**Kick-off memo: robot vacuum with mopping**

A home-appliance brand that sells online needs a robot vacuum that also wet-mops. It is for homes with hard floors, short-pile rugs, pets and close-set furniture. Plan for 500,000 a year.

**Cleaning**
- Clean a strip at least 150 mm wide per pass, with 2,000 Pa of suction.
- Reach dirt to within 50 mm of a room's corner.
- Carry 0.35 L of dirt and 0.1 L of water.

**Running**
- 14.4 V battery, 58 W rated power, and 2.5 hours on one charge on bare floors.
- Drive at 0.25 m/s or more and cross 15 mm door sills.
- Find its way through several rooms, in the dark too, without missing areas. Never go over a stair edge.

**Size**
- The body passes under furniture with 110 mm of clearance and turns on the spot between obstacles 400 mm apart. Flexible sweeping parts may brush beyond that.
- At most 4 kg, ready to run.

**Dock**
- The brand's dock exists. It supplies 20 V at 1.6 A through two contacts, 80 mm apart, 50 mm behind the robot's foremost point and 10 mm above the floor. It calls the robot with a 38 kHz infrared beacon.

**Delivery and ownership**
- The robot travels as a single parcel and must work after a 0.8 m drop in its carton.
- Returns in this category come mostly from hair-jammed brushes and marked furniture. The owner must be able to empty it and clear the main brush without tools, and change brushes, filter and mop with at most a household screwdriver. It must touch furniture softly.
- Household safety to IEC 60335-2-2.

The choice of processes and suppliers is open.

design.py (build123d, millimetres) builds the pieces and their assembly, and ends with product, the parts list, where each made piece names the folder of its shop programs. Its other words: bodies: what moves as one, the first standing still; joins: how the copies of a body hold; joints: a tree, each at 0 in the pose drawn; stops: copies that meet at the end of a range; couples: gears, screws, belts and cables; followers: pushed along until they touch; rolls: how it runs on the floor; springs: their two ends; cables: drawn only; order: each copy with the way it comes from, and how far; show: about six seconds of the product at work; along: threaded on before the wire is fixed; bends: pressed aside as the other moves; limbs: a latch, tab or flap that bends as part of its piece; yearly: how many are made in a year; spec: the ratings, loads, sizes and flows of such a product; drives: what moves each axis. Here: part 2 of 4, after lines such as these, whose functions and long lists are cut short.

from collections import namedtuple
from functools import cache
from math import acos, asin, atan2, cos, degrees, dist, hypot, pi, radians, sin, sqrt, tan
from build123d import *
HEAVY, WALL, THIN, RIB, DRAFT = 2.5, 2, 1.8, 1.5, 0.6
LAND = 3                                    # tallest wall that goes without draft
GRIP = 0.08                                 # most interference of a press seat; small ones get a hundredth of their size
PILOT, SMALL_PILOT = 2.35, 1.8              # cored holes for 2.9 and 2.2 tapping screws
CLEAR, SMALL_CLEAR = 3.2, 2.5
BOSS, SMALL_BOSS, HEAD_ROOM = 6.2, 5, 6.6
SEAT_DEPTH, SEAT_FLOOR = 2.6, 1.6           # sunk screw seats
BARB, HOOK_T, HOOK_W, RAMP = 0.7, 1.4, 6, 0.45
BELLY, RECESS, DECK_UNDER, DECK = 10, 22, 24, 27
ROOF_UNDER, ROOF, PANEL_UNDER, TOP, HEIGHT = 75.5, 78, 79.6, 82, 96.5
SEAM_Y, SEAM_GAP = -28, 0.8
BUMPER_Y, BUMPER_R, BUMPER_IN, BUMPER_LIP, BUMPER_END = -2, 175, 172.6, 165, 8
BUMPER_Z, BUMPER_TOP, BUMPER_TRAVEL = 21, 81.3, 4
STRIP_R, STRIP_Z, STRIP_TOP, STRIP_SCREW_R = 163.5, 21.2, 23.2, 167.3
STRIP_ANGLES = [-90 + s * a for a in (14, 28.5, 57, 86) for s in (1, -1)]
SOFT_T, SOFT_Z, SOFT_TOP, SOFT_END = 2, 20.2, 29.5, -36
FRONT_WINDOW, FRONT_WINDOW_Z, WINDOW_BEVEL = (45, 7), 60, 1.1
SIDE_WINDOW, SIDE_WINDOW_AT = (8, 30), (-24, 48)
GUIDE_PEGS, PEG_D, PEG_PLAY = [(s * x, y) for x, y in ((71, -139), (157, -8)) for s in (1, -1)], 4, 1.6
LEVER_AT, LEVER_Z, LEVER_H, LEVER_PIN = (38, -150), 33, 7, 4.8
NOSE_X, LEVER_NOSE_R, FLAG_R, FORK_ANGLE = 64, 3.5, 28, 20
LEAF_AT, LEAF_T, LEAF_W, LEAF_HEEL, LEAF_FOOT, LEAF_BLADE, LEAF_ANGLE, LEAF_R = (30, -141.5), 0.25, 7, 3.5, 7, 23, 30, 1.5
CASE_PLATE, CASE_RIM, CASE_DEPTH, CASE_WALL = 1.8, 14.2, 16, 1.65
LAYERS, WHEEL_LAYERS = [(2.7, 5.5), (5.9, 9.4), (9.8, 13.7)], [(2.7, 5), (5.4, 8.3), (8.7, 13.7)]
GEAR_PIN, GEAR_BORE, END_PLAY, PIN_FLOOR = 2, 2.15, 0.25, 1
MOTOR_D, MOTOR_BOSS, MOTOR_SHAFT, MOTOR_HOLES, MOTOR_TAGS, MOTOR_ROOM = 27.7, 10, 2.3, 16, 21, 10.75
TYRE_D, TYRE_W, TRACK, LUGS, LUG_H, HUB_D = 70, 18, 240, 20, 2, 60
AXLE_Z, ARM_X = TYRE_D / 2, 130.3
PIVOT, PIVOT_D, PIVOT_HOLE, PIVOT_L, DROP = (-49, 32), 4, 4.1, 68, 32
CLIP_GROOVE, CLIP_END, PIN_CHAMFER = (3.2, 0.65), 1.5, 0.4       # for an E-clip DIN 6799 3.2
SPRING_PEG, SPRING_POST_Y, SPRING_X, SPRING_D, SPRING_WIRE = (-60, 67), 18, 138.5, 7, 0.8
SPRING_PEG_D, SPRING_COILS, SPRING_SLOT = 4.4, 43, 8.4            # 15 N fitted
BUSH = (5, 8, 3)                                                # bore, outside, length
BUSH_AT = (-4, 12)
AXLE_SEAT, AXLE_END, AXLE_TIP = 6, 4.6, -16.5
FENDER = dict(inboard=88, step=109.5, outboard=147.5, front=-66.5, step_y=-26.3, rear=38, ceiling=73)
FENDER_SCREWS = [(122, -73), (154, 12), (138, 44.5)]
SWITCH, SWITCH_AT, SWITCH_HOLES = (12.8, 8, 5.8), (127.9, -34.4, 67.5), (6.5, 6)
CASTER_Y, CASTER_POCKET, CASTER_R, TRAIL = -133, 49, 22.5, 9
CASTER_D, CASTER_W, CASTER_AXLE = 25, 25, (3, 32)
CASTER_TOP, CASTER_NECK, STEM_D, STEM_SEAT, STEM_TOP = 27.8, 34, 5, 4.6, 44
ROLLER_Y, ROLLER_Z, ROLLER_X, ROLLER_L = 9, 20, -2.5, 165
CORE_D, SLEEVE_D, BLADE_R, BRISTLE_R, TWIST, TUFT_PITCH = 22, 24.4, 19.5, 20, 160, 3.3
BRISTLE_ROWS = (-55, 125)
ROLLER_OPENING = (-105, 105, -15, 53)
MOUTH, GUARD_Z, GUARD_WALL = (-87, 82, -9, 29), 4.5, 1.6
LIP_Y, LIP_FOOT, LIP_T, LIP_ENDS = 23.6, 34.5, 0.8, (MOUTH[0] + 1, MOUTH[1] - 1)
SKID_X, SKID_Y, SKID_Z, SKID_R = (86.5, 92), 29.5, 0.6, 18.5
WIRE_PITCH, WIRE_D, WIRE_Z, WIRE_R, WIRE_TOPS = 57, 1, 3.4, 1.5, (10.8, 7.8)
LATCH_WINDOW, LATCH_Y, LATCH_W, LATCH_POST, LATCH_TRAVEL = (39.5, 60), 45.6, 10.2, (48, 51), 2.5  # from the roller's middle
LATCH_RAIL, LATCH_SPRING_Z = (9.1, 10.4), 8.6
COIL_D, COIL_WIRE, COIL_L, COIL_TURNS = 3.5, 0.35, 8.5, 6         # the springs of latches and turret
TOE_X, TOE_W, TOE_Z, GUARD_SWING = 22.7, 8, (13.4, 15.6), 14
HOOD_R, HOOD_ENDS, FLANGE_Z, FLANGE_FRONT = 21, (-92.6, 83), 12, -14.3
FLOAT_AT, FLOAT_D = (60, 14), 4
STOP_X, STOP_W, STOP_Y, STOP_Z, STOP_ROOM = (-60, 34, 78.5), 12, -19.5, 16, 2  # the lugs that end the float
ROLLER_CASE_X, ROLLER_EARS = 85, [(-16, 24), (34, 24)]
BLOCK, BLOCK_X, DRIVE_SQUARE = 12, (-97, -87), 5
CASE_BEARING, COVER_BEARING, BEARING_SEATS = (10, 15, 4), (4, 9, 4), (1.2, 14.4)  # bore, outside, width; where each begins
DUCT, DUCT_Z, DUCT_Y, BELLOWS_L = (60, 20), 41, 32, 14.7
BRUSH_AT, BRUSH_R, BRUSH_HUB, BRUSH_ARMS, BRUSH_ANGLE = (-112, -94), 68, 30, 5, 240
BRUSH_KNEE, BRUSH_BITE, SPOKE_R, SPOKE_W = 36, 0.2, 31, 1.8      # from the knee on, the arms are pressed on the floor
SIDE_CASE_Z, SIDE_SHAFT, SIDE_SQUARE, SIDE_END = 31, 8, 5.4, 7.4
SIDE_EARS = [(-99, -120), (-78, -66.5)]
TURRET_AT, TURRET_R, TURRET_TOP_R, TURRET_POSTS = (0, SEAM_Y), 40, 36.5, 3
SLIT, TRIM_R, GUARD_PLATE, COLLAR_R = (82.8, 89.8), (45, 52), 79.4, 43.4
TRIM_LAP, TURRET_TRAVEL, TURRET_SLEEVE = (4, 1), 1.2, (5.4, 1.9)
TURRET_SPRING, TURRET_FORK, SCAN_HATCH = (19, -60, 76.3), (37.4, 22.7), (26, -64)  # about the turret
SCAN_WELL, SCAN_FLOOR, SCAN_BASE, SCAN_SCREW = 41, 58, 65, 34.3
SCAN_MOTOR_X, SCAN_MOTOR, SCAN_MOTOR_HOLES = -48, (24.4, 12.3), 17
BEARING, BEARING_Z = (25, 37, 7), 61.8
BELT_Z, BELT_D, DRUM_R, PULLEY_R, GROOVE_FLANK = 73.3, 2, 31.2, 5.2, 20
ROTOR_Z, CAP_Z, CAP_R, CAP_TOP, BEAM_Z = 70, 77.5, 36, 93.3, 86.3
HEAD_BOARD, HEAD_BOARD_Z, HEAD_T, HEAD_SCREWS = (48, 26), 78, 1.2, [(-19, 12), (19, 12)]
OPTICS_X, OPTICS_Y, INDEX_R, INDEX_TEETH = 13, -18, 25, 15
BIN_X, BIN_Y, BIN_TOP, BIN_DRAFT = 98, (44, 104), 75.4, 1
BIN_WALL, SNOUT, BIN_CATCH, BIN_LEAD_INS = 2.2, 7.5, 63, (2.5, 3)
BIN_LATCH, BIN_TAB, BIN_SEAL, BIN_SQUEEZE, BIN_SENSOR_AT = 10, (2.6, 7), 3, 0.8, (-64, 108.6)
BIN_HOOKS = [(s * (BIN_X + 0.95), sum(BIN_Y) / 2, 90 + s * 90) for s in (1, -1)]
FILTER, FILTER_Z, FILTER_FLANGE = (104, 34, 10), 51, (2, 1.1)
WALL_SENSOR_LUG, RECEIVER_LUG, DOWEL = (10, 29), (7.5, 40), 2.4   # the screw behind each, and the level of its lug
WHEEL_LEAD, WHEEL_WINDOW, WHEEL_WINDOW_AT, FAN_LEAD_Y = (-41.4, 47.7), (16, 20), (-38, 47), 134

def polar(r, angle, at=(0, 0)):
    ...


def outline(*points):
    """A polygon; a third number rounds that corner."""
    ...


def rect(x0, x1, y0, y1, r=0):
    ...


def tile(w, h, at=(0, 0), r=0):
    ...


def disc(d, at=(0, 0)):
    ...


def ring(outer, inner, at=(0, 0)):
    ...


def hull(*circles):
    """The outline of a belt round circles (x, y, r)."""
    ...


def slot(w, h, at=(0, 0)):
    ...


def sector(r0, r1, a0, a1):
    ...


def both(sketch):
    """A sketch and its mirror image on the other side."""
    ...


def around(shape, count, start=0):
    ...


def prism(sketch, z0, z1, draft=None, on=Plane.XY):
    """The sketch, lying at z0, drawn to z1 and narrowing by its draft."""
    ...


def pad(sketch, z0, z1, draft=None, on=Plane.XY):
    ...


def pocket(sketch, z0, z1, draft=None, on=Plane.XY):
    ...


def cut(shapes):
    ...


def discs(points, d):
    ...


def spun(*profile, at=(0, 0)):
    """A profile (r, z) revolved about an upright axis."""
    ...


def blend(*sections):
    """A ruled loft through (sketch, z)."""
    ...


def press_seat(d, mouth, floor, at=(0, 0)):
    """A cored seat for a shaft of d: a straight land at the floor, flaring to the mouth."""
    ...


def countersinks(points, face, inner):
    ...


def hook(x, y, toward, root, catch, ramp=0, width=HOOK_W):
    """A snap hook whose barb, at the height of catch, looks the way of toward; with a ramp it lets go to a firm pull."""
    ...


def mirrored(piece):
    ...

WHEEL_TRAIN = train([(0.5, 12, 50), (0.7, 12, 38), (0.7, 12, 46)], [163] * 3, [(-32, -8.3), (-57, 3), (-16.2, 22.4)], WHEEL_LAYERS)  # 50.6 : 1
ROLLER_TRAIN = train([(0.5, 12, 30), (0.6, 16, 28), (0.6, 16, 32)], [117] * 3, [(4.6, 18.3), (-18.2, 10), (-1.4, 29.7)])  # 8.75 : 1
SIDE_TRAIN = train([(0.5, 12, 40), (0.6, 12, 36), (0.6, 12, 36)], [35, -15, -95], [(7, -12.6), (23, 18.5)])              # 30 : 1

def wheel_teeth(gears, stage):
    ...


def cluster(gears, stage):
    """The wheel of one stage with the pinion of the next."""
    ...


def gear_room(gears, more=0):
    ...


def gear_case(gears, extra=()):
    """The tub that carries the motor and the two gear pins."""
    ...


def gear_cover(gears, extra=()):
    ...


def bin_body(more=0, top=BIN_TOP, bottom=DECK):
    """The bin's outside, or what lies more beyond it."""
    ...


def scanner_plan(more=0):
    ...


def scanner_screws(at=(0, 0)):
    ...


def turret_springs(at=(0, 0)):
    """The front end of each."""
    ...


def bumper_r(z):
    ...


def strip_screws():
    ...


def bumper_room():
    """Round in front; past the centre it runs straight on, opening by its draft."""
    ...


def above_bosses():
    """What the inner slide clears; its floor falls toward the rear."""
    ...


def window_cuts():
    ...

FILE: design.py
def make_bumper():
    with BuildPart() as bumper:
        add(spun((160, BUMPER_Z), (BUMPER_R, BUMPER_Z), (bumper_r(77), 77, 2), (169.5, BUMPER_TOP, 2), (160, BUMPER_TOP)))
        cut(bumper_room())
        pocket(rect(-180, 180, BUMPER_END, 180), TOP, BUMPER_Z - 1, DRAFT)
        boss = prism(disc(SMALL_BOSS - 0.2, (STRIP_SCREW_R, 0)) + rect(STRIP_SCREW_R, BUMPER_IN + 0.5, -0.8, 0.8), 31, STRIP_TOP)
        add([Rot(0, 0, a) * boss - above_bosses() for a in STRIP_ANGLES])
        pocket(discs(strip_screws(), SMALL_PILOT), STRIP_TOP, 31)
        cut(list(window_cuts()))
        outside = bumper.faces().filter_by(lambda face: len(face.inner_wires()) == 2).sort_by(lambda face: face.bounding_box().size.X)[-1]
        chamfer([edge for wire in outside.inner_wires() for edge in wire.edges()], WINDOW_BEVEL)
    return bumper.part


def make_lower_strip():
    pegs = [(x, y - BUMPER_Y) for x, y in GUIDE_PEGS]
    tabs = [rect(x - 5.5, x + 6.5, y - 14, y + 4.5, 1) if y < -100 else rect(x - 6, x + 9, y - 9, y + 4.5, 1) for x, y in pegs if x > 0]
    with BuildPart() as strip:
        pad((ring(2 * BUMPER_IN - 0.2, 2 * STRIP_R) & rect(-180, 180, -180, BUMPER_END - 1)) + [f for tab in tabs for f in both(tab)], STRIP_Z, STRIP_TOP)
        # the rear slots are wide, so that a glancing blow yaws the bumper and trips one lever only
        pocket([slot(PEG_D + 0.3, PEG_D + BUMPER_TRAVEL, (x, y - BUMPER_TRAVEL / 2)) if y < -100 else tile(PEG_D + 2 * PEG_PLAY, PEG_D + BUMPER_TRAVEL, (x, y - BUMPER_TRAVEL / 2), 1.5)
                for x, y in pegs], STRIP_Z, STRIP_TOP)
        cut(countersinks(strip_screws(), STRIP_Z, STRIP_TOP))
        pocket(ring(2 * STRIP_SCREW_R + 6.4, 2 * STRIP_SCREW_R + 5.2), STRIP_Z, STRIP_Z + 0.3)
    return strip.part


def make_soft_strip():
    with BuildPart() as strip:
        add(spun((BUMPER_R - 1.6, SOFT_Z), (BUMPER_R + SOFT_T, SOFT_Z, 1), (BUMPER_R + SOFT_T - 0.15, SOFT_TOP - 2, 2), (bumper_r(SOFT_TOP) + 0.5, SOFT_TOP),
                 (bumper_r(SOFT_TOP), SOFT_TOP), (BUMPER_R, BUMPER_Z), (BUMPER_R - 1.6, BUMPER_Z)))
        edge = sqrt(BUMPER_R ** 2 - SOFT_END ** 2) + 0.6
        pocket(outline((-edge, SOFT_END), (-edge - 6, SOFT_END - 12), (-190, 180), (190, 180), (edge + 6, SOFT_END - 12), (edge, SOFT_END)), SOFT_TOP + 1, SOFT_Z - 1, 2)
    return strip.part


def bumper_barrel(r, across):
    """The bumper's curve as a window sees it, looking outward along z."""
    return prism(disc(2 * r, (-across, 0)), -40, 40, 0, Plane.XZ)


def window(size, across):
    w, h = size
    with BuildPart() as pane:
        add((prism(slot(w + 4, h + 4), 160, 180, 0) & bumper_barrel(BUMPER_IN, across)) - bumper_barrel(BUMPER_IN - 1.2, across))
        add((prism(slot(w - 0.4, h - 0.4), 160, 180, 0) & bumper_barrel(BUMPER_IN + 0.9, across)) - bumper_barrel(BUMPER_IN - 0.5, across))
    return pane.part


def make_front_window():
    return window(FRONT_WINDOW, 0)


def make_side_window():
    return window(SIDE_WINDOW, -SIDE_WINDOW_AT[0])


def lever_nose():
    return NOSE_X - LEVER_AT[0], BUMPER_Y - sqrt((BUMPER_IN - LEVER_NOSE_R) ** 2 - NOSE_X ** 2) - LEVER_AT[1]


def leaf_point(along, aside=0):
    """A point on the blade of the left leaf."""
    knee = polar(LEAF_R + LEAF_T + aside, 90 - LEAF_ANGLE, (LEAF_AT[0] + LEAF_FOOT, LEAF_AT[1] - LEAF_T - LEAF_R))
    return polar(along, -LEAF_ANGLE, knee)


def make_bumper_lever():
    x, y = leaf_point(LEAF_BLADE - 1.5, -LEAF_T - 1.5)
    heel = (x - LEVER_AT[0], y - LEVER_AT[1])
    nose = lever_nose()
    arm = hull((0, -1.5, 1.5), (nose[0], nose[1] - 0.5, 1.5)) + disc(9) + disc(2 * LEVER_NOSE_R, nose) + disc(3, heel) + sector(FLAG_R - 0.6, FLAG_R + 0.6, -17, FORK_ANGLE - 4.5)
    with BuildPart() as lever:
        for way in (1, -1):
            pad(arm - disc(LEVER_PIN + 0.2) - disc(3, nose), 0, way * LEVER_H / 2)
    return lever.part


def make_bumper_leaf():
    """About its screw hole; the foot lies on y = 0."""
    centre = (LEAF_FOOT, -LEAF_T - LEAF_R)
    blade = Location((*centre, 0), -LEAF_ANGLE) * rect(0, LEAF_BLADE, LEAF_R, LEAF_R + LEAF_T)
    with BuildPart() as leaf:
        pad(rect(-LEAF_HEEL, LEAF_FOOT, -LEAF_T, 0) + Pos(*centre) * sector(LEAF_R, LEAF_R + LEAF_T, 90 - LEAF_ANGLE, 90) + blade, -LEAF_W / 2, LEAF_W / 2, 0)
        pocket(disc(SMALL_CLEAR), -1, 1, on=Plane.XZ)
    return leaf.part


# Turret and scanner

def turret_room():
    return spun((0, ROOF - 15), (TURRET_R + 0.3, ROOF - 15), (TURRET_R + 0.3, ROOF), (TURRET_R, SLIT[1]), (0, SLIT[1]))


def make_turret_guard():
    """A second bumper: it slides on the scanner base's four sleeves, and its flag cuts a light fork."""
    foot, (low, high), (fork_x, fork_y) = SCAN_BASE + THIN + 0.15, SLIT, TURRET_FORK
    cups = [(x, y - TURRET_TRAVEL / 2) for x, y in scanner_screws()]
    with BuildPart() as guard:
        pad(scanner_plan(3.4) + disc(2 * TRIM_R[1] + 2) + rect(-TURRET_SPRING[0] - 5, TURRET_SPRING[0] + 5, SCAN_HATCH[1] - 2, 0, 3), ROOF, GUARD_PLATE)
        add(spun((0, GUARD_PLATE), (COLLAR_R, GUARD_PLATE), (COLLAR_R - 0.1, TOP - 0.3), (TURRET_R + 2.2, low, 1), (0, low)))
        cut(turret_room())
        add(spun((0, HEIGHT), (TURRET_TOP_R + 0.6, HEIGHT, 1), (TURRET_R - 0.1, 93, 1.5), (TURRET_R, high), (TURRET_R - 2.2, high), (TURRET_R - 2.3, 92.6),
                 (TURRET_TOP_R - 0.3, HEIGHT - WALL), (0, HEIGHT - WALL)))
        # posts, which flare into roof and collar
        post = spun((TURRET_R - 2.1, low - 0.6), (TURRET_R + 2, low - 0.6), (TURRET_R + 1.4, low + 0.6), (TURRET_R - 0.05, high), (TURRET_R - 2.1, high + 0.5), (TURRET_R - 2.3, high))
        flares = [prism(tile(7.6, 2, (0, z - way * 0.8)) - discs([(s * 3.8, z - way * 1.8) for s in (1, -1)], 3.6), r0, r1, 0, Plane.YZ)
                  for z, way, r0, r1 in ((high, 1, TURRET_R - 2.1, TURRET_R - 0.3), (low, -1, TURRET_R + 0.35, TURRET_R + 1.3))]
        add([solid for shape in (post & prism(rect(30, 50, -2.2, 2.2), low - 1, high + 1, 2), *flares) for solid in around(shape, TURRET_POSTS, -90)])
        # slotted cups, flag, and a finger and window for each spring
        pad([slot(10, 10 + TURRET_TRAVEL, p) for p in cups], ROOF, foot)
        pocket([slot(7.4, 7.4 + TURRET_TRAVEL, p) for p in cups], foot + SEAT_FLOOR, GUARD_PLATE, -DRAFT)
        pocket([hull((x, y - TURRET_TRAVEL / 2 + 0.1, TURRET_SLEEVE[0] / 2 + 0.1), (x, y + TURRET_TRAVEL / 2 - 0.1, TURRET_SLEEVE[0] / 2 + 0.1)) for x, y in cups], foot, foot + SEAT_FLOOR)
        pad(rect(fork_x - 0.6, fork_x + 0.6, fork_y - 4, fork_y - TURRET_TRAVEL / 2), foot + 1.2, ROOF, -DRAFT)
        pad([rect(x - 1.7, x + 1.7, y - 1.6, y) for x, y in turret_springs()], ROOF, ROOF - LAND)
        pocket([rect(x - 2, x + 2, y, y + COIL_L + 1) for x, y in turret_springs()], ROOF, GUARD_PLATE)
    return guard.part


def make_trim_ring():
    """One half: the front one goes with the panel and the rear one with the lid, which uncovers the turret's screws."""
    (inner, outer), (lap, t) = TRIM_R, TRIM_LAP
    with BuildPart() as trim:
        add(spun((inner, PANEL_UNDER), (outer + lap, PANEL_UNDER), (outer + lap, PANEL_UNDER + t), (outer, PANEL_UNDER + t), (outer, TOP - 0.1), (inner, TOP - 0.9)))
        pocket(rect(-60, 60, -SEAM_GAP / 2, 60), PANEL_UNDER, TOP)
    return trim.part


def make_coil_spring():
    with BuildPart() as spring:
        pad(ring(COIL_D, COIL_D - 2 * COIL_WIRE), 0, COIL_L, 0)
    return spring.part


def make_turret_spring():
    return make_coil_spring()


def make_latch_spring():
    return make_coil_spring()


def scanner_motor_holes():
    return [(SCAN_MOTOR_X, s * SCAN_MOTOR_HOLES / 2) for s in (1, -1)]


def make_scanner_base():
    top, (_, outer, width) = SCAN_BASE + THIN, BEARING
    with BuildPart() as base:
        pad(scanner_plan(-1), SCAN_BASE, top)
        pad(disc(outer + 4), SCAN_BASE, BEARING_Z - 1.8)
        pad(disc(outer + 4), top, BEARING_Z + width)
        pocket(disc(outer + 0.1), BEARING_Z, BEARING_Z + width, -1.2)
        pocket(disc(outer - 3.6), BEARING_Z, BEARING_Z - 0.6)
        pocket(disc(9), BEARING_Z - 0.6, BEARING_Z - 1.8)
        pad(discs(scanner_screws(), TURRET_SLEEVE[0]), top, top + TURRET_SLEEVE[1])
        pocket(discs(scanner_screws(), CLEAR), top + TURRET_SLEEVE[1], SCAN_BASE)
        pad([tile(3.6, 1, (x, y + s * 2.25)) for x, y in ((INDEX_R, 0), TURRET_FORK) for s in (1, -1)], top, top + 0.9)
        pocket([disc(6.4, (SCAN_MOTOR_X, 0)), *discs(scanner_motor_holes(), 2.2), *discs([(INDEX_R, 0), TURRET_FORK], 2.4)], SCAN_BASE, top)
    return base.part


def belt_groove(r, rim):
    """Three corners, from below: a round-bottomed V that holds the belt's centre at r."""
    apex = r - BELT_D / 2 / sin(radians(GROOVE_FLANK))
    mouth = (rim - apex) * tan(radians(GROOVE_FLANK))
    return (rim, BELT_Z - mouth), (apex, BELT_Z, BELT_D / 2), (rim, BELT_Z + mouth)


def make_scanner_rotor():
    r, shoulder = BEARING[0] / 2 - 0.05, BEARING_Z + BEARING[2]
    with BuildPart() as rotor:
        add(spun((10.3, BEARING_Z + 0.2), (r - 0.08, BEARING_Z + 0.2), (r, shoulder), (14.1, shoulder), (14.3, ROTOR_Z), (DRUM_R + 0.4, ROTOR_Z),
                 *belt_groove(DRUM_R, DRUM_R + 0.4), (DRUM_R + 0.4, CAP_Z - 1.6), (CAP_R, CAP_Z - 1.6), (CAP_R, CAP_Z), (CAP_R - 1.6, CAP_Z), (CAP_R - 1.6, CAP_Z + 1.2), (CAP_R - 3, CAP_Z + 1.2),
                 (CAP_R - 3, CAP_Z), (DRUM_R - 2.3, CAP_Z), (DRUM_R - 2.5, ROTOR_Z + THIN), (10.5, ROTOR_Z + THIN)))
        # the one narrow tooth marks zero
        pad([sector(INDEX_R - 0.5, INDEX_R + 0.5, -3, 3), *around(sector(INDEX_R - 0.5, INDEX_R + 0.5, -6, 6), INDEX_TEETH)[1:]], ROTOR_Z, ROTOR_Z - 1.8)
        pad(discs(HEAD_SCREWS, SMALL_BOSS), ROTOR_Z + THIN, HEAD_BOARD_Z)
        pocket(discs(HEAD_SCREWS, SMALL_PILOT), HEAD_BOARD_Z, ROTOR_Z + 1.2)
        pad(both(tile(1.6, 10, (OPTICS_X, OPTICS_Y)) + disc(DOWEL + 1, (OPTICS_X, OPTICS_Y))), ROTOR_Z + THIN, HEAD_BOARD_Z + 2)
        pad(both(disc(DOWEL, (OPTICS_X, OPTICS_Y))), HEAD_BOARD_Z + 2, HEAD_BOARD_Z + 4.5)
    return rotor.part


def beam_cuts():
    return prism([disc(6, (-OPTICS_X, BEAM_Z)), disc(8, (OPTICS_X, BEAM_Z))], 28, 40, -DRAFT, Plane.XZ)


def cap_room():
    return spun((0, CAP_Z), (CAP_R - 1.5, CAP_Z), (CAP_R - 1.8, CAP_TOP - 1.5, 1), (0, CAP_TOP - 1.5))


def make_scanner_cap():
    with BuildPart() as cap:
        add(spun((0, CAP_TOP), (CAP_R - 0.3, CAP_TOP, 2.5), (CAP_R, CAP_Z), (0, CAP_Z)))
        cut([cap_room(), *beam_cuts()])
    return cap.part


def make_scanner_pulley():
    with BuildPart() as pulley:
        add(spun((0, BELT_Z - 2.4), (PULLEY_R + 0.6, BELT_Z - 2.4), *belt_groove(PULLEY_R, PULLEY_R + 0.6), (PULLEY_R + 0.6, BELT_Z + 2.4), (0, BELT_Z + 2.4)))
        cut(press_seat(2, BELT_Z - 2.4, BELT_Z + 2.4))
    return pulley.part


# Drive wheels: arm, gears and wheel lie about the axle, with z along it from the motor's face

ARM_PIVOT = (PIVOT[0], PIVOT[1] - AXLE_Z)
ARM_PEG = (SPRING_PEG[0], SPRING_PEG[1] - AXLE_Z)
ARM_TOP = AXLE_Z + gear_room(WHEEL_TRAIN, CASE_WALL)[3][2]
TYRE_MIDDLE = TRACK / 2 - ARM_X


def swung(point, pivot, angle):
    return polar(dist(point, pivot), degrees(atan2(point[1] - pivot[1], point[0] - pivot[0])) + angle, pivot)


def arm_ear():
    """It carries the spring's peg; near the end of the drop it presses the lift switch."""
    return hull((*ARM_PEG, 3.6), (*polar(10, 120, WHEEL_TRAIN.shafts[0]), 7))


@cache
def make_left_arm():
    sleeve_end, bore = FENDER["inboard"] + 0.3 - ARM_X, PIVOT_D + 0.15
    with BuildPart() as arm:
        gear_case(WHEEL_TRAIN, [(*ARM_PIVOT, 5.2)])
        pad(disc(10, ARM_PIVOT), 0, CASE_RIM)
        pad(disc(8.6, ARM_PIVOT), 0, sleeve_end)
        pocket(disc(bore, ARM_PIVOT), sleeve_end, CASE_RIM, -0.75)
        # peg for the spring, on an ear
        pad(arm_ear() - disc(2 * MOTOR_ROOM + 1, WHEEL_TRAIN.shafts[0]), 0, 2.8)
        pad(disc(SPRING_PEG_D + 0.15, ARM_PEG), 2.8, CASE_DEPTH - 0.3)
        # bush housing, which reaches into the hub
        pad(disc(12), 0, BUSH_AT[0] - 1.2)
        cut(press_seat(BUSH[1], CASE_PLATE, BUSH_AT[0]))
        pocket(disc(BUSH[0] + 0.8), BUSH_AT[0], BUSH_AT[0] - 1.2)
    return arm.part


def make_right_arm():
    return mirrored(make_left_arm())


@cache
def make_left_arm_cover():
    boss_top = FENDER["outboard"] - 0.35 - ARM_X
    with BuildPart() as cover:
        gear_cover(WHEEL_TRAIN, [(*ARM_PIVOT, 5.2)])
        # an ear bears the end of the spring's peg and keeps the hook on it
        pad(arm_ear() - disc(SPRING_PEG_D + 0.05, ARM_PEG), CASE_RIM, CASE_DEPTH)
        pad(disc(8, ARM_PIVOT), CASE_DEPTH, boss_top)
        pocket(disc(PIVOT_D + 0.15, ARM_PIVOT), CASE_RIM, boss_top)
        pad(disc(11.6), CASE_RIM, BUSH_AT[1])
        cut(press_seat(BUSH[1], BUSH_AT[1], BUSH_AT[1] + BUSH[2]))
    return cover.part


def make_right_arm_cover():
    return mirrored(make_left_arm_cover())


def make_wheel_first_gear():
    return cluster(WHEEL_TRAIN, 0)


def make_wheel_second_gear():
    return cluster(WHEEL_TRAIN, 1)


def make_wheel_gear():
    (foot, _), _, (low, high) = WHEEL_LAYERS
    web = BUSH_AT[1] - END_PLAY
    with BuildPart() as gear:
        pad(wheel_teeth(WHEEL_TRAIN, 2), low, high, 0)
        pocket(disc(25), high, web)
        pad(disc(10.6), low, foot)
        cut(press_seat(AXLE_SEAT, foot, web))
    return gear.part


def axle_profile():
    journal, inner, outer = BUSH[0] / 2 - 0.02, BUSH_AT[0] + BUSH[2] + 0.1, BUSH_AT[1] - 0.1
    return [(0, AXLE_TIP), (AXLE_END / 2 - 0.3, AXLE_TIP), (AXLE_END / 2, AXLE_TIP + 0.5), (AXLE_END / 2, -5.6), (journal, -5.2), (journal, inner), (AXLE_SEAT / 2, inner),
            (AXLE_SEAT / 2, outer - 0.4), (AXLE_SEAT / 2 - 0.2, outer), (journal, outer), (journal, outer + 2.6), (journal - 0.3, outer + 2.9), (0, outer + 2.9)]


def make_axle():
    with BuildPart() as axle:
        add(spun(*axle_profile()))
    return axle.part


def make_bush():
    with BuildPart() as bush:
        pad(ring(BUSH[1], BUSH[0]), 0, BUSH[2])
    return bush.part


def hub_body():
    h, r = TYRE_W / 2, HUB_D / 2
    return spun((0, -h), (r - 0.15, -h), (r, 0), (r - 0.15, h), (0, h))


def make_hub():
    h, tip = TYRE_W / 2, AXLE_TIP - TYRE_MIDDLE
    boss_top = BUSH_AT[0] - 1.6 - TYRE_MIDDLE
    with BuildPart() as hub:
        add(hub_body())
        pocket(disc(HUB_D - 3.8), h, WALL - h, 1.2)
        pad(ring(17.8, 13.4), WALL - h, h, 1.2)
        pad(around(rect(8, HUB_D / 2 - 1.5, -0.8, 0.8), 6), WALL - h, h - 3, 1)
        pad(disc(9.2), WALL - h, boss_top, 1)
        cut(press_seat(AXLE_END, boss_top, tip))
        pocket(ring(46, 43), -h, 0.4 - h)
    return hub.part


def make_tyre():
    r, h, half = TYRE_D / 2, TYRE_W / 2, 90 / LUGS
    lug = sector(r - LUG_H - 1, r, -half * 0.95, half * 0.95)
    with BuildPart() as tyre:
        for way, start in ((1, 0), (-1, 180 / LUGS)):
            pad(disc(2 * (r - LUG_H)) + around(lug, LUGS, start), 0, way * h, 1)
        cut(hub_body())
    return tyre.part


def switch_place(side):
    """The lift switch hangs under the housing's ceiling, its plunger toward the arm's ear."""
    x, y, z = SWITCH_AT
    return Location((side * x, y, z), (0, 90 - 90 * side, 0))


def switch_screws(side=1):
    pitch, behind = SWITCH_HOLES
    return [(side * SWITCH_AT[0] + s * pitch / 2, SWITCH_AT[1] + behind) for s in (1, -1)]


def fender_plan(more=0):
    f = FENDER
    return outline((f["inboard"] - more, f["front"] - more, 2 + more), (f["outboard"] + more, f["front"] - more, 4 + more), (f["outboard"] + more, f["rear"] + more, 2 + more),
                   (f["step"] - more, f["rear"] + more, 2 + more), (f["step"] - more, f["step_y"] + more, 3 - more), (f["inboard"] - more, f["step_y"] + more, 2 + more))


def spring_slot():
    """Through it the spring is hooked on, from above and last."""
    return prism(rect(SPRING_X - SPRING_SLOT / 2, SPRING_X + SPRING_SLOT / 2, SPRING_PEG[0] - 4.5, SPRING_POST_Y + 8), SPRING_PEG[1], FENDER["ceiling"] + WALL, -DRAFT)

@cache
def make_left_wheel_housing():
    ceiling, outboard, inboard = FENDER["ceiling"], FENDER["outboard"], FENDER["inboard"]
    down_y, down_z = swung(SPRING_PEG, PIVOT, -DROP)
    up_y, stops_x, spring_z = -10, SPRING_X + SPRING_SLOT / 2 + 0.2, SPRING_PEG[1]
    with BuildPart() as housing:
        pad(fender_plan(WALL), DECK, ceiling + WALL)
        pad([hull((x, y, 4), (x + dx, y + dy, 5.5)) for (x, y), (dx, dy) in zip(FENDER_SCREWS, ((0, 6), (-6, 0), (0, -6)))], DECK, DECK + WALL)
        pocket(fender_plan(), DECK, ceiling)
        pocket(discs(FENDER_SCREWS, CLEAR), DECK, DECK + WALL)
        # the spring's bar, between two cheeks
        pad([tile(2, 8, (SPRING_X + s * (SPRING_SLOT / 2 + 0.9), SPRING_POST_Y)) for s in (1, -1)], ceiling, spring_z - LAND)
        cut(spring_slot())
        pad(disc(SPRING_PEG_D, (SPRING_POST_Y, spring_z)), SPRING_X - 5, SPRING_X + 5, 0, Plane.YZ)
        # stops for the dropped arm and for the loaded arm
        dropped = Location((*PIVOT, 0), -DROP) * Pos(-ARM_PIVOT[0], -ARM_PIVOT[1]) * arm_ear()
        loaded = Pos(0, AXLE_Z) * hull(*gear_room(WHEEL_TRAIN, CASE_WALL - 0.15))
        add(prism(rect(stops_x, outboard, down_y + 3.5, down_y + 7), ceiling, down_z - 3) - prism(dropped, 140, 150, 0, Plane.YZ))
        add(prism(rect(stops_x, outboard, up_y - 1.4, up_y + 1.4), ceiling, ARM_TOP) - prism(loaded, 140, 150, 0, Plane.YZ))
        # bosses for the lift switch; holes for the pivot pin and the plug
        pad(discs(switch_screws(), SMALL_BOSS), ceiling, SWITCH_AT[2] + SWITCH[2] / 2)
        pocket(discs(switch_screws(), SMALL_PILOT), SWITCH_AT[2] + SWITCH[2] / 2, ceiling + WALL)
        pocket(disc(PIVOT_HOLE, PIVOT), outboard - 0.8, outboard + 2.2, 0, Plane.YZ)
        pocket([disc(PIVOT_HOLE, PIVOT), tile(*WHEEL_WINDOW, WHEEL_WINDOW_AT, 4)], inboard + 0.8, inboard - 2.2, 0, Plane.YZ)
    return housing.part


def make_right_wheel_housing():
    return mirrored(make_left_wheel_housing())


def make_arm_pin():
    """About its middle, with a groove at each end."""
    r, end, (d, w) = PIVOT_D / 2, PIVOT_L / 2, CLIP_GROOVE
    half = [(r, end - CLIP_END - w), (d / 2, end - CLIP_END - w), (d / 2, end - CLIP_END), (r, end - CLIP_END), (r, end - PIN_CHAMFER), (r - PIN_CHAMFER, end), (0, end)]
    with BuildPart() as pin:
        add(spun(*half, *((x, -z) for x, z in half[::-1])))
    return pin.part


SPRING_LENGTH = SPRING_POST_Y - SPRING_PEG[0] + SPRING_PEG_D      # inside the hooks


def make_wheel_spring():
    with BuildPart() as spring:
        pad(ring(SPRING_D, SPRING_D - 2 * SPRING_WIRE), 0, SPRING_LENGTH, 0)
    return spring.part


# Caster

def caster_dome(t=0):
    return spun((0, 5.5 + t), (14 - t / 3, 6.5 + t, 16 - t), (CASTER_R - 0.3 - t, 14 + t / 2, 7 - t), (CASTER_R - t, CASTER_TOP), (0, CASTER_TOP))


def make_caster_holder():
    half, z, (d, length) = CASTER_W / 2 + 0.5, CASTER_D / 2, CASTER_AXLE
    front = TRAIL - CASTER_D / 2 - 1
    with BuildPart() as holder:
        add(caster_dome())
        cut(caster_dome(THIN) - prism(rect(-half - THIN, half + THIN, front - THIN, 30, 4), CASTER_TOP, 4, -DRAFT) - prism(rect(-24, 24, TRAIL - 3.4, TRAIL + 3.4), z + 3.6, 4, -DRAFT))
        pocket(rect(-half, half, front, 30, 2), CASTER_TOP - THIN, 4, -DRAFT)
        # the axle snaps past a throat into each cheek
        throat = outline((TRAIL - d / 2 + 0.24, z - 0.9), (TRAIL - 2.2, 7.5), (TRAIL - 2.4, 4), (TRAIL + 2.4, 4), (TRAIL + 2.2, 7.5), (TRAIL + d / 2 - 0.24, z - 0.9), (TRAIL, z))
        pocket(throat + disc(d, (TRAIL, z)), -length / 2 - 0.2, length / 2 + 0.2, 0, Plane.YZ)
        pad(disc(9), CASTER_TOP, CASTER_NECK)
        cut(press_seat(STEM_SEAT, CASTER_NECK, CASTER_TOP))
    return holder.part


def make_caster_roller():
    r, h = CASTER_D / 2, CASTER_W / 2
    barrel = Face(Wire([Edge.make_three_point_arc((r - 2.4, -h), (r, 0), (r - 2.4, h)), *Wire.make_polygon([(r - 2.4, h), (0, h), (0, -h), (r - 2.4, -h)], close=False).edges()]))
    with BuildPart() as roller:
        revolve(Plane.XZ * barrel, Axis.Z)
        for way in (1, -1):
            pocket(ring(2 * r - 7.4, 6.6), way * h, way * 1)
            pocket(disc(CASTER_AXLE[0] + 0.15), 0, way * h, -DRAFT)
    return roller.part


def stem_profile():
    return [(0, CASTER_TOP + 0.2), (STEM_SEAT / 2 - 0.3, CASTER_TOP + 0.2), (STEM_SEAT / 2, CASTER_TOP + 0.7), (STEM_SEAT / 2, CASTER_NECK), (STEM_D / 2, CASTER_NECK + 0.4),
            (STEM_D / 2, STEM_TOP), (4, STEM_TOP), (4, STEM_TOP + 1.2), (3.6, STEM_TOP + 1.6), (0, STEM_TOP + 1.6)]


def make_caster_stem():
    with BuildPart() as stem:
        add(spun(*stem_profile()))
    return stem.part


# Roller module

FLANGE_TOP = FLANGE_Z + WALL


def float_stop(z, level):
    """The float's angle when the corner of a lug that is drawn at z has come to a level."""
    reach = dist((STOP_Y, z), FLOAT_AT)
    return abs(degrees(asin((level - FLOAT_AT[1]) / reach) - asin((z - FLOAT_AT[1]) / reach)))


FLOAT_ANGLE, FLOAT_DROP = float_stop(STOP_Z + WALL, DECK_UNDER + STOP_ROOM), float_stop(STOP_Z, BELLY + WALL)
GUARD_PIVOT = (0, FLANGE_FRONT + GUARD_WALL, FLANGE_Z)


def paired(sketch):
    """A sketch that is measured from the roller's middle, on both sides of it."""
    return [Pos(ROLLER_X, 0) * face for face in both(sketch)]


def guard_plan(t=0):
    return outline((-81.8 + t / 3, FLANGE_FRONT + t), (104.3 - t, FLANGE_FRONT + t), (104.3 - t, 52.3 - t), (-104.3 + t, 52.3 - t), (-104.3 + t, -2.6 + t * 0.7))


def hood_section(r, foot=FLANGE_Z):
    lean = (ROLLER_Z - foot) * tan(radians(1))
    return (disc(2 * r, (ROLLER_Y, ROLLER_Z)) & rect(-50, 60, ROLLER_Z, 60)) + outline((ROLLER_Y - r, ROLLER_Z), (ROLLER_Y - r - lean, foot), (ROLLER_Y + r + lean, foot), (ROLLER_Y + r, ROLLER_Z))


def hood(t):
    """The roller's chamber with its duct, or what lies t outside it."""
    x0, x1 = HOOD_ENDS
    barrel = prism(hood_section(HOOD_R + t), x0 - 3, ROLLER_CASE_X, 0, Plane.YZ) & prism(rect(x0 - t, x1 + 2 * t, -40, 60), FLANGE_Z, 60)
    barrel &= prism(guard_plan(0 if t else 1.2), FLANGE_Z, 60)
    top, rear = DUCT_Z + DUCT[1] / 2 + 2 + t, DUCT_Y if t else ROLLER_Y + HOOD_R
    duct = prism(outline((2, ROLLER_Z), (2 - t / 2, 39 + t), (24 - t / 2, top, 4 + t), (rear - (0 if t else 0.4), top), (rear, ROLLER_Z)), -40, 40, 0, Plane.YZ)
    return barrel + (duct & prism(tile(DUCT[0] + 5 + 2 * t, 90), ROLLER_Z, 60))


def make_roller_housing():
    y, (ear_front, ear_rear) = FLOAT_AT[0], (ear for ear, _ in ROLLER_EARS)
    flange = guard_plan() - rect(ROLLER_CASE_X, 110, -5, 40) - both(rect(100, 110, 40, y)) + both(rect(85, 100, 50, y))
    lugs = [rect(x - STOP_W / 2, x + STOP_W / 2, STOP_Y, FLANGE_FRONT + 1.4) for x in STOP_X]
    with BuildPart() as housing:
        pad(flange, FLANGE_Z, FLANGE_TOP)
        add(hood(THIN))
        pad(rect(-103.2, -90, ROLLER_Y - BLOCK / 2 - 2, ROLLER_Y + BLOCK / 2 + 2), FLANGE_TOP, ROLLER_Z + BLOCK / 2 + THIN)
        # lugs that end the float on the bottom cover and under the deck, and bosses for the gear case
        pad([lug & rect(-100, 100, FLANGE_FRONT, 0) for lug in lugs], FLANGE_TOP, STOP_Z)
        pad(lugs, STOP_Z, STOP_Z + WALL)
        for ear, foot in ((ear_front, STOP_Z), (ear_rear, FLANGE_TOP)):
            pad(rect(ROLLER_CASE_X - 7, ROLLER_CASE_X + 0.2, ear - 2.4, ear + 2.6), foot, ROLLER_EARS[0][1] + 3)
        pocket(rect(ROLLER_CASE_X, 90, -20, 40), FLANGE_TOP, 40, 0)
        for s in (1, -1):
            pad(disc(FLOAT_D, FLOAT_AT), s * 85, s * 105.5, 0, Plane.YZ)
        pocket(both(rect(84, 100.2, y - 4, y + 3)), FLANGE_Z, FLANGE_Z + 0.3)
        cut(hood(0))
        pocket(rect(-101.3, -90, ROLLER_Y - BLOCK / 2 - 0.1, ROLLER_Y + BLOCK / 2 + 0.1), ROLLER_Z + BLOCK / 2, FLANGE_Z, -DRAFT)
        pocket(tile(*DUCT, (0, DUCT_Z), 3), -DUCT_Y, -DUCT_Y + 3, on=Plane.XZ)
        pocket(disc(CASE_BEARING[0] + 0.8, (ROLLER_Y, ROLLER_Z)), ROLLER_CASE_X, ROLLER_CASE_X - 3, on=Plane.YZ)
        pocket(discs(ROLLER_EARS, SMALL_PILOT), ROLLER_CASE_X, ROLLER_CASE_X - 5.6, on=Plane.YZ)
        # for the guard: windows for its toes, a bevel on which it swings, and slots for its latches
        pocket(paired(rect(TOE_X - TOE_W / 2 - 0.3, TOE_X + TOE_W / 2 + 0.3, *TOE_Z)), -FLANGE_FRONT + 0.2, -FLANGE_FRONT - 2.7, on=Plane.XZ)
        pocket(outline(GUARD_PIVOT[1:], (FLANGE_FRONT - 0.4, FLANGE_Z), (FLANGE_FRONT - 0.4, FLANGE_Z + 0.5)), -110, 110, 0, Plane.YZ)
        pocket(paired(rect(LATCH_POST[0] - LATCH_TRAVEL, LATCH_POST[1] + 0.2, LATCH_Y - 4, LATCH_Y + 4)), FLANGE_Z, FLANGE_TOP)
    return housing.part


def ears(gears, points, hole):
    """Mounting ears in the plane of a gear case's plate."""
    room = hull(*gear_room(gears, 0.5))
    nearest = [min(gears.shafts, key=lambda s: dist(s, p)) for p in points]
    pad([hull((*p, hole + 0.8), (*s, 9)) - room - disc(hole, p) for p, s in zip(points, nearest)], 0, CASE_PLATE)


def roller_ears():
    return [(y - ROLLER_Y, z - ROLLER_Z) for y, z in ROLLER_EARS]


def make_roller_gear_case():
    (_, outer, width), floor = CASE_BEARING, BEARING_SEATS[0]
    with BuildPart() as case:
        ears(ROLLER_TRAIN, roller_ears(), SMALL_CLEAR)
        gear_case(ROLLER_TRAIN)
        pad(disc(outer + 3.2), CASE_PLATE, floor + width)
        cut(press_seat(outer, floor + width, floor))
        pocket(disc(outer - 1.6), 0, floor)
    return case.part


def make_roller_gear_cover():
    (_, outer, width), mouth = COVER_BEARING, BEARING_SEATS[1]
    with BuildPart() as cover:
        gear_cover(ROLLER_TRAIN)
        pad(disc(outer + 3.2), CASE_DEPTH, mouth + width + 1.6)
        cut(press_seat(outer, CASE_RIM, mouth + width))
        pocket(disc(outer - 1.6), mouth + width, mouth + width + 0.4)
    return cover.part


def make_roller_first_gear():
    return cluster(ROLLER_TRAIN, 0)


def make_roller_second_gear():
    return cluster(ROLLER_TRAIN, 1)


def journal(d, shoulder, tip):
    """For a bearing's inner ring: a straight land at the shoulder, narrowing to the tip."""
    r, land = d / 2 + 0.02, shoulder + (LAND - 0.1) * (1 if tip > shoulder else -1)
    return spun((0, shoulder), (r, shoulder), (r, land), (r - 0.12, tip), (0, tip))


def make_roller_gear():
    low, high = LAYERS[2]
    inner, outer = BEARING_SEATS[0] + CASE_BEARING[2], BEARING_SEATS[1]
    with BuildPart() as gear:
        pad(wheel_teeth(ROLLER_TRAIN, 2), low, high, 0)
        pad(disc(CASE_BEARING[0] + 0.8), low, inner)
        pad(disc(COVER_BEARING[0] + 1.2), high, outer)
        add([journal(CASE_BEARING[0], inner, -1.8), journal(COVER_BEARING[0], outer, outer + COVER_BEARING[2] - 0.2)])
        pocket(tile(DRIVE_SQUARE + 0.25, DRIVE_SQUARE + 0.25, r=0.5), -1.8, low + 1)
    return gear.part


def core_bore():
    return prism(disc(CORE_D - 3.2), ROLLER_L / 2, 1)


def make_roller_core():
    """Lies along x."""
    with BuildPart() as core:
        pad(disc(CORE_D), -ROLLER_L / 2, ROLLER_L / 2, 0, Plane.YZ)
        cut([Rot(0, s * 90, 0) * core_bore() for s in (1, -1)])
    return core.part


def wound(section):
    """A section wound from the roller's middle to its left end, along x."""
    return Rot(0, 90, 0) * Solid.extrude_linear_with_rotation(section.face(), (0, 0, 0), (0, 0, ROLLER_L / 2), TWIST)


def chevron(section):
    return wound(section) + wound(section).mirror(Plane.YZ)


def wire_gaps(r):
    return [prism(ring(50, 2 * r), s * WIRE_PITCH / 2 - 1.6, s * WIRE_PITCH / 2 + 1.6, 0, Plane.YZ) for s in (1, -1)]


def make_roller_blades():
    with BuildPart() as blades:
        pad(ring(SLEEVE_D, CORE_D), -ROLLER_L / 2, ROLLER_L / 2, 0, Plane.YZ)
        blade = chevron(outline((SLEEVE_D / 2 - 0.5, -0.9), (BLADE_R, -0.5), (BLADE_R, 0.5), (SLEEVE_D / 2 - 0.5, 0.9))) - wire_gaps(14.5)
        add([Rot(a + 90, 0, 0) * blade for a in BRISTLE_ROWS])
        # a T-slot for each strip of bristles, whose ends the caps shut
        r = SLEEVE_D / 2
        rails = [chevron(outline(*(polar(radius, s * angle) for radius, angle in ((r - 0.3, 9.4), (r - 0.3, 15), (r + 2.1, 12.5), (r + 2.1, 5.6), (r + 1.25, 5.6), (r + 1.25, 9.4))))) for s in (1, -1)]
        add([Rot(a, 0, 0) * rail for a in BRISTLE_ROWS for rail in rails])
    return blades.part


@cache
def make_left_bristles():
    """Half a chevron, which is screwed into its slot from the roller's end."""
    places = [(k + 0.5) * TUFT_PITCH for k in range(int(ROLLER_L / 2 / TUFT_PITCH))]
    tuft = spun((0, -SLEEVE_D / 2 - 0.5), (0.9, -SLEEVE_D / 2 - 0.5), (1.55, -BRISTLE_R + 0.1), (0, -BRISTLE_R + 0.1))
    with BuildPart() as row:
        add(wound(sector(SLEEVE_D / 2 + 0.02, SLEEVE_D / 2 + 1.2, -9, 9)))
        add([Location((x, 0, 0), (TWIST * x / (ROLLER_L / 2), 0, 0)) * tuft for x in places if abs(x - WIRE_PITCH / 2) > 2.3 and x < ROLLER_L / 2 - 2])
    return row.part


def make_right_bristles():
    return mirrored(make_left_bristles())


def roller_cap():
    """A plug for the core's end, with a flange that keeps hair from the drive; z points away from the roller."""
    pad(disc(SLEEVE_D + 2), 0, 1.4)
    pad(disc(CORE_D - 3.2 + GRIP / 2), 0, -8)
    pocket(disc(CORE_D - 6.6), -8, -0.4)


def make_roller_drive_cap():
    with BuildPart() as cap:
        roller_cap()
        pad(tile(DRIVE_SQUARE, DRIVE_SQUARE, r=0.6), 1.4, 6.6)
        pocket(disc(2.4), -0.4, 4.6)
    return cap.part


def make_roller_idle_cap():
    with BuildPart() as cap:
        roller_cap()
        pad(disc(6.6), -0.4, -7.5)
        cut(press_seat(3, 1.4, -6))
    return cap.part


def make_bearing_block():
    length = BLOCK_X[1] - BLOCK_X[0]
    with BuildPart() as block:
        pad(disc(SLEEVE_D), 0, 1.4)
        pad(tile(BLOCK + 0.05, BLOCK + 0.05, r=2.5), 1.4, length)
        cut(press_seat(7, 0, 5))
        pocket(disc(5.4), 5, length - 1.6)
    return block.part


def guard_body(t=0):
    """All that lies more than t above the guard's skin."""
    section = outline((-14.4, 9.6 + t), (-5, GUARD_Z + t, 10), (44, GUARD_Z + t, 10), (52.4, 9 + t), (52.4, 40), (-14.4, 40))
    return prism(section, *ROLLER_OPENING[:2], 0, Plane.YZ)


def latch_windows(more=0):
    return paired(rect(LATCH_WINDOW[0] - more, LATCH_WINDOW[1] + more, LATCH_Y - LATCH_W / 2 - more, LATCH_Y + LATCH_W / 2 + more))


def skids(t=0):
    """Two runners, on which the roller module rides."""
    curve = prism(disc(2 * (SKID_R - t), (SKID_Y, SKID_Z + SKID_R)), -110, 110, 0, Plane.YZ)
    return [curve & body for body in prism(paired(rect(SKID_X[0] + t, SKID_X[1] - t, SKID_Y - 11.5 + t, SKID_Y + 11.5 - t)), GUARD_Z + (GUARD_WALL if t else 0.3), 0)]


def wire_feet():
    return [(ROLLER_X + s * WIRE_PITCH / 2, y) for s in (1, -1) for y in (MOUTH[2] - 2.6, MOUTH[3] - 2.6)]


def make_roller_guard():
    x0, x1, y0, y1 = MOUTH
    (inner, outer), (low, high), (_, stop), side = LATCH_WINDOW, LATCH_RAIL, LATCH_POST, LATCH_W / 2
    front_feet, rear_feet, toe_z = wire_feet()[::2], wire_feet()[1::2], TOE_Z[0] + 0.15
    toe = outline((-12.8, 7), (-10.6, 7), (-10.7, toe_z + 1.35), (-14, toe_z + 1.35), (-14, toe_z), (-12, toe_z), (-12, FLANGE_Z), (-12.8, FLANGE_Z))
    with BuildPart() as guard:
        add(prism(guard_plan(), FLANGE_Z, 3, 1) & guard_body())
        cut(prism(guard_plan(GUARD_WALL), FLANGE_Z, 3, 1) & guard_body(GUARD_WALL))
        # wall behind the mouth, seat and stop for the bearing block, wire bosses, frames for the latches, and the two toes
        ribs = [prism(rect(x0, x1, y1 + 1.2, y1 + 2.6), FLANGE_Z, 4, -DRAFT), prism(rect(x0, x1, y1, LIP_FOOT + 1.2), GUARD_Z + GUARD_WALL + LIP_T, 4),
                prism(tile(1.6, 9, (-94.4, ROLLER_Y)), ROLLER_Z - BLOCK / 2, 4, -DRAFT), prism(tile(2.6, 6, (BLOCK_X[0] - 1.7, ROLLER_Y - 1.5)), ROLLER_Z + 2, 4, -DRAFT),
                *prism(discs(front_feet, 3.8), FLANGE_Z, 4, -DRAFT), *prism(latch_windows(1.2), high, 4, -DRAFT),
                *(prism(toe, -40, 40, 0, Plane.YZ) & post for post in prism(paired(tile(TOE_W, 20, (TOE_X, -12))), 16, 4, -DRAFT))]
        add([rib & guard_body(0.8) for rib in ribs])
        # the mouth, whose front bar is wider at the wires; a rebate for the lip
        bays = paired(outline((15.5, y0 - 1), (33.5, y0 - 1), (31, y0 + 1.2), (18, y0 + 1.2)))
        pocket(rect(x0, x1, y0, y1, 1) - bays, 3, FLANGE_Z - 1, 0)
        pocket(rect(x0 + 0.9, x1 - 0.9, y1 - 1, LIP_FOOT + 0.1), 4, GUARD_Z + LIP_T)
        pad([disc(3.2, (x, y)) + rect(x - 1.6, x + 1.6, y, y1 + 1.5) for x, y in rear_feet], GUARD_Z + LIP_T, WIRE_TOPS[1] + 0.2)
        add([block & guard_body(-0.5) for block in prism([tile(3.2, 4.2, (x, y + 1)) for x, y in front_feet], 9, 5)])
        pocket(discs(wire_feet(), WIRE_D + 0.1), FLANGE_Z - 1, 3, -DRAFT)
        # in each window: two rails with a gap by which the latch goes in, its stops, and a peg for its spring
        pocket(latch_windows(), low, 3, -DRAFT)
        pocket(latch_windows(), low, high)
        for y in (LATCH_Y - side + 0.65, LATCH_Y + side - 0.65):
            pad(paired(rect(LATCH_POST[0] - LATCH_TRAVEL - 0.1, outer + 0.1, y - 0.75, y + 0.75)), low, high)
            pad(paired(rect(stop, stop + 1.5, y - 0.75, y + 0.75)), low, low - 1)
        pad(paired(rect(inner - 0.1, inner + 1.2, LATCH_Y - 0.9, LATCH_Y + 0.9)), LATCH_SPRING_Z - 0.9, LATCH_SPRING_Z + 0.9)
        # skids in their frames, grooves that part the end covers from the bar, and two dimples
        add(skids())
        cut(skids(GUARD_WALL))
        frames = paired(rect(SKID_X[0] - 1.3, SKID_X[1] + 1.3, SKID_Y - 14.5, SKID_Y + 12.8, 1) - rect(SKID_X[0] - 0.6, SKID_X[1] + 0.6, SKID_Y - 13.8, SKID_Y + 12.1))
        lines = paired(rect(84, 84.7, LIP_FOOT + 1.5, 53)) + [Pos(ROLLER_X, 0) * rect(95, 96.2, -15, 53)] + paired(disc(2.4, (TOE_X, y0 - 2)))
        cut([groove - guard_body(0.4) for groove in prism(frames + lines, 3, FLANGE_Z, 0)])
    return guard.part


def make_guard_latch():
    """Its side view, from the roller's middle and the floor; it straddles the guard's rails, and its barb lies on the housing's flange."""
    (inner, outer), (low, high), catch = LATCH_POST, LATCH_RAIL, FLANGE_TOP + 0.1
    plate = rect(inner, LATCH_WINDOW[1] + LATCH_TRAVEL + 0.5, high + 0.1, FLANGE_Z - 0.2)
    post = outline((inner, 5.6, 0.6), (outer + 0.6, 5.6, 0.6), (outer, 7), (outer, catch), (outer + 2, catch), (outer + 2, catch + 0.6), (inner + 1.6, catch + 4), (inner, catch + 4))
    with BuildPart() as latch:
        for way in (1, -1):
            pad(post, 0, way * (LATCH_W / 2 - 1.6))
            pad([plate, rect(inner, outer, low - 1.4, low - 0.1)], 0, way * (LATCH_W / 2 - 0.2))
        pad(tile(2.4, 1.8, (inner, LATCH_SPRING_Z)), -0.9, 0.9)
    return latch.part


def wire_path():
    (_, front), (_, rear) = wire_feet()[:2]
    return [(front, WIRE_TOPS[0]), (front, WIRE_Z), (rear, WIRE_Z), (rear, WIRE_TOPS[1])]


def make_guard_wire():
    with BuildPart() as wire:
        with BuildLine(Plane.YZ):
            FilletPolyline(*wire_path(), radius=WIRE_R)
        with BuildSketch(Plane((0, *wire_path()[0]))):
            Circle(WIRE_D / 2)
        sweep()
    return wire.part


def lip_section():
    rear = MOUTH[3]
    return [(LIP_Y, 0), (LIP_Y + LIP_T, 0), (rear + 0.6, GUARD_Z), (LIP_FOOT, GUARD_Z), (LIP_FOOT, GUARD_Z + LIP_T), (rear, GUARD_Z + LIP_T), (LIP_Y, 0.5)]


def make_guard_lip():
    """A rubber blade that slants from the mouth's rear edge down to the floor."""
    with BuildPart() as lip:
        pad(outline(*lip_section()), *LIP_ENDS, 0, Plane.YZ)
    return lip.part


def make_bellows():
    """One thin fold of 40 Shore A, which presses on the bin through the roller's whole float."""
    w, h = DUCT
    folds = ((0, 0, 1.3), (1.5, 0, 1.3), (BELLOWS_L / 2, 3.2, 0.9), (BELLOWS_L - 1.5, 0, 1.3), (BELLOWS_L, 0, 1.3))
    with BuildPart() as bellows:
        add(blend(*((tile(w + 2 * (out + t), h + 2 * (out + t), r=3 + out + t), z) for z, out, t in folds)))
        cut(blend(*((tile(w + 2 * out, h + 2 * out, r=3 + out), z) for z, out, _ in folds)))
    return bellows.part


# Side brush

def side_ears():
    return [(x - BRUSH_AT[0], BRUSH_AT[1] - y) for x, y in SIDE_EARS]


def make_side_gear_case():
    with BuildPart() as case:
        ears(SIDE_TRAIN, side_ears(), CLEAR)
        gear_case(SIDE_TRAIN)
        pad(disc(7.4), CASE_PLATE, LAYERS[0][1] - END_PLAY)
        pocket(disc(3.9), 0, LAYERS[0][1], -DRAFT)
    return case.part


def make_side_gear_cover():
    end = SIDE_CASE_Z - 11.4
    with BuildPart() as cover:
        gear_cover(SIDE_TRAIN)
        pad(disc(SIDE_SHAFT + 4), CASE_DEPTH, end)
        pocket(disc(SIDE_SHAFT + 0.1), end, CASE_RIM, -DRAFT)
    return cover.part


def make_side_first_gear():
    return cluster(SIDE_TRAIN, 0)


def make_side_second_gear():
    return cluster(SIDE_TRAIN, 1)


def make_side_brush_gear():
    low, high = LAYERS[2]
    end = SIDE_CASE_Z - SIDE_END
    with BuildPart() as gear:
        pad(wheel_teeth(SIDE_TRAIN, 2), low, high, 0)
        pad(disc(5.4), low, LAYERS[0][1])
        pad(disc(3.8), LAYERS[0][1], 0.5)
        pad(disc(SIDE_SHAFT + 3), high, CASE_RIM - END_PLAY)
        pad(disc(SIDE_SHAFT), CASE_RIM - END_PLAY, end - 3.2)
        pad(tile(SIDE_SQUARE, SIDE_SQUARE, r=0.6), end - 3.2, end)
        pocket(disc(PILOT), end, low + 1)
    return gear.part


def spoke_side():
    """A spoke of the brush's hub, seen from the side."""
    knee = BRUSH_HUB / 2 + 0.6
    return (4.5, 4.3), (knee - 0.2, 4.3), (SPOKE_R, 1.3), (SPOKE_R, 2.5), (knee, 5.5), (4.5, 5.5)


def make_side_brush_hub():
    r, seat = BRUSH_HUB / 2, SIDE_END - 1.4
    with BuildPart() as hub:
        add(spun((CLEAR / 2, seat), (3.2, seat), (3.3, 2.8), (4.8, 2.8), (5, 5.5), (r + 0.1, 5.5), (r, 11), (r - 1.4, 11), (r - 1.5, 7.1, 1), (5.1, 7.1), (5, 10.3), (CLEAR / 2, 10.3)))
        # five spokes, round which the arms are moulded: they hold and turn them, and press them down
        add(around(prism(outline(*spoke_side()), -SPOKE_W / 2, SPOKE_W / 2, 0, Plane.XZ), BRUSH_ARMS))
        pocket(tile(SIDE_SQUARE + 0.15, SIDE_SQUARE + 0.15, r=0.5), 10.3, SIDE_END)
    return hub.part


def arm_cone(top):
    """What lies above the arms' upper or under face."""
    way = ((0, 6.1), (BRUSH_HUB / 2 + 1, 6.1), (BRUSH_KNEE + 2, 2.2, 20), (BRUSH_R + 40, 0.4)) if top else ((0, 3.2), (BRUSH_HUB / 2, 3.2), (BRUSH_KNEE, -BRUSH_BITE, 20), (BRUSH_R + 40, -BRUSH_BITE))
    return spun(*way, (BRUSH_R + 40, 30), (0, 30))


def make_side_brush():
    arm = outline((6, -2.6), (32, -1.9), (BRUSH_R, -1.4), (BRUSH_R, 1.4), (32, 1.9), (6, 2.6))
    with BuildPart() as brush:
        pad(around(arm, BRUSH_ARMS), -1, 7, 0)
        add(arm_cone(False) - arm_cone(True), mode=Mode.INTERSECT)
        add(spun((4.8, 2.8), (8, 2.8, 12), (BRUSH_HUB / 2 - 0.5, 4.5), (BRUSH_HUB / 2 - 0.5, 5.5), (4.8, 5.5)))
        cut(make_side_brush_hub())
        pocket(around(rect(BRUSH_KNEE, BRUSH_R + 1, -0.3, 0.3), BRUSH_ARMS), -1, 7, 0)
    return brush.part


# Bin, filter and fan

def bin_wall(y, z, inward=0):
    """A place on the bin's leaning front or rear wall: x to the side, y up the wall, z out of the bin."""
    way = 1 if y == BIN_Y[1] else -1
    origin = (0, y - way * ((BIN_TOP - z) * tan(radians(BIN_DRAFT)) + inward), z)
    return Plane(origin, x_dir=(-way, 0, 0), z_dir=(0, way, -tan(radians(BIN_DRAFT))))


def bin_lead_ins(t=0):
    """Chamfers under the bin's front and rear, which ride past bellows and gasket."""
    lean = (BIN_TOP - DECK) * tan(radians(BIN_DRAFT))
    corners = [(y + way * lean, way, size + t * sqrt(2)) for y, way, size in zip(BIN_Y, (1, -1), BIN_LEAD_INS)]
    return [prism(outline((y + way * (size + 1), DECK - 1), (y - way, DECK - 1), (y - way, DECK + size + 1)), -BIN_X - 1, BIN_X + 1, 0, Plane.YZ) for y, way, size in corners]


def bin_room():
    """The bin's inside; the inlet ends on a snout, which keeps the dirt from falling out."""
    top = DUCT_Z + DUCT[1] / 2 + 3.5
    front = BIN_Y[0] + SNOUT + (BIN_TOP - top) * tan(radians(BIN_DRAFT))
    return bin_body(-BIN_WALL, bottom=DECK + BIN_WALL) - prism(rect(-DUCT[0] / 2 - 2.5, DUCT[0] / 2 + 2.5, BIN_Y[0], front, 1), top, DECK, -BIN_DRAFT) - bin_lead_ins(BIN_WALL)


def bin_mouth(more=0):
    return rect(-BIN_X + BIN_WALL - more, BIN_X - BIN_WALL + more, BIN_Y[0] + BIN_WALL - more, BIN_Y[1] - BIN_WALL + more, 6 - BIN_WALL + more)


def make_bin():
    (w, h, _), (flange, depth), rear = FILTER, FILTER_FLANGE, bin_wall(BIN_Y[1], FILTER_Z)
    with BuildPart() as box:
        add(bin_body())
        pad(both(tile(1.85, BIN_LATCH + 2, (BIN_X - 0.075, BIN_HOOKS[0][1]))), BIN_TOP, BIN_CATCH)
        cut([bin_room(), *bin_lead_ins(), blend((bin_mouth(BIN_SQUEEZE), BIN_TOP), (bin_mouth(-0.2), BIN_TOP - 1))])
        pocket(tile(*DUCT, (0, DUCT_Z), 3), -BIN_Y[0], -BIN_Y[0] - SNOUT - 1, on=Plane.XZ)
        # the filter snaps in from outside, flush in a rebate
        pocket(tile(w + 0.3, h + 0.3, r=3), -BIN_WALL - 0.3, 0.3, -2, rear)
        pocket(tile(w + 2 * flange + 0.3, h + 2 * flange + 0.3, r=4), -depth, 0.3, -2, rear)
    return box.part


def latch_window(x, y, toward):
    return Location((x, y, 0), toward) * rect(-0.25, 1.4, -BIN_LATCH / 2 - 0.8, BIN_LATCH / 2 + 0.8)


def make_bin_lid():
    middle, top = (0, sum(BIN_Y) / 2), BIN_TOP + WALL
    w, d = 2 * BIN_X, BIN_Y[1] - BIN_Y[0]
    grips, (flare, length), spigot = [(s * 20, middle[1]) for s in (1, -1)], BIN_TAB, BIN_SQUEEZE - BIN_SEAL
    tab = outline((-HOOK_T, BIN_CATCH - 1), (0, BIN_CATCH - 1), (-flare, BIN_CATCH - length), (-flare - HOOK_T, BIN_CATCH - length))
    with BuildPart() as lid:
        pad(tile(w, d, middle, 6) + tile(w + 6.6, BIN_LATCH + 4, middle, 1.5), BIN_TOP, top)
        pad(bin_mouth(spigot) - bin_mouth(spigot - 1.3), BIN_TOP, BIN_TOP - BIN_SEAL - 1)
        # two latches, by which the bin is carried; a thumb under each one's tab frees it
        pocket([latch_window(*h) for h in BIN_HOOKS], top, BIN_TOP)
        add([hook(*h, top, BIN_CATCH, width=BIN_LATCH) for h in BIN_HOOKS])
        add([Location((x, y, 0), toward) * prism(tab, -BIN_LATCH / 2, BIN_LATCH / 2, 0, Plane.XZ) for x, y, toward in BIN_HOOKS])
        pad([tile(21.6, 25.6, p, 6.8) for p in grips], BIN_TOP, top - 9.8, 3)
        pocket([tile(18, 22, p, 5) for p in grips], top, top - 8, 3)
    return lid.part


def make_bin_seal():
    """Round the lid's spigot; the bin's mouth squeezes it."""
    with BuildPart() as foam:
        pad(bin_mouth(BIN_SQUEEZE) - bin_mouth(BIN_SQUEEZE - BIN_SEAL), 0, BIN_SEAL)
    return foam.part
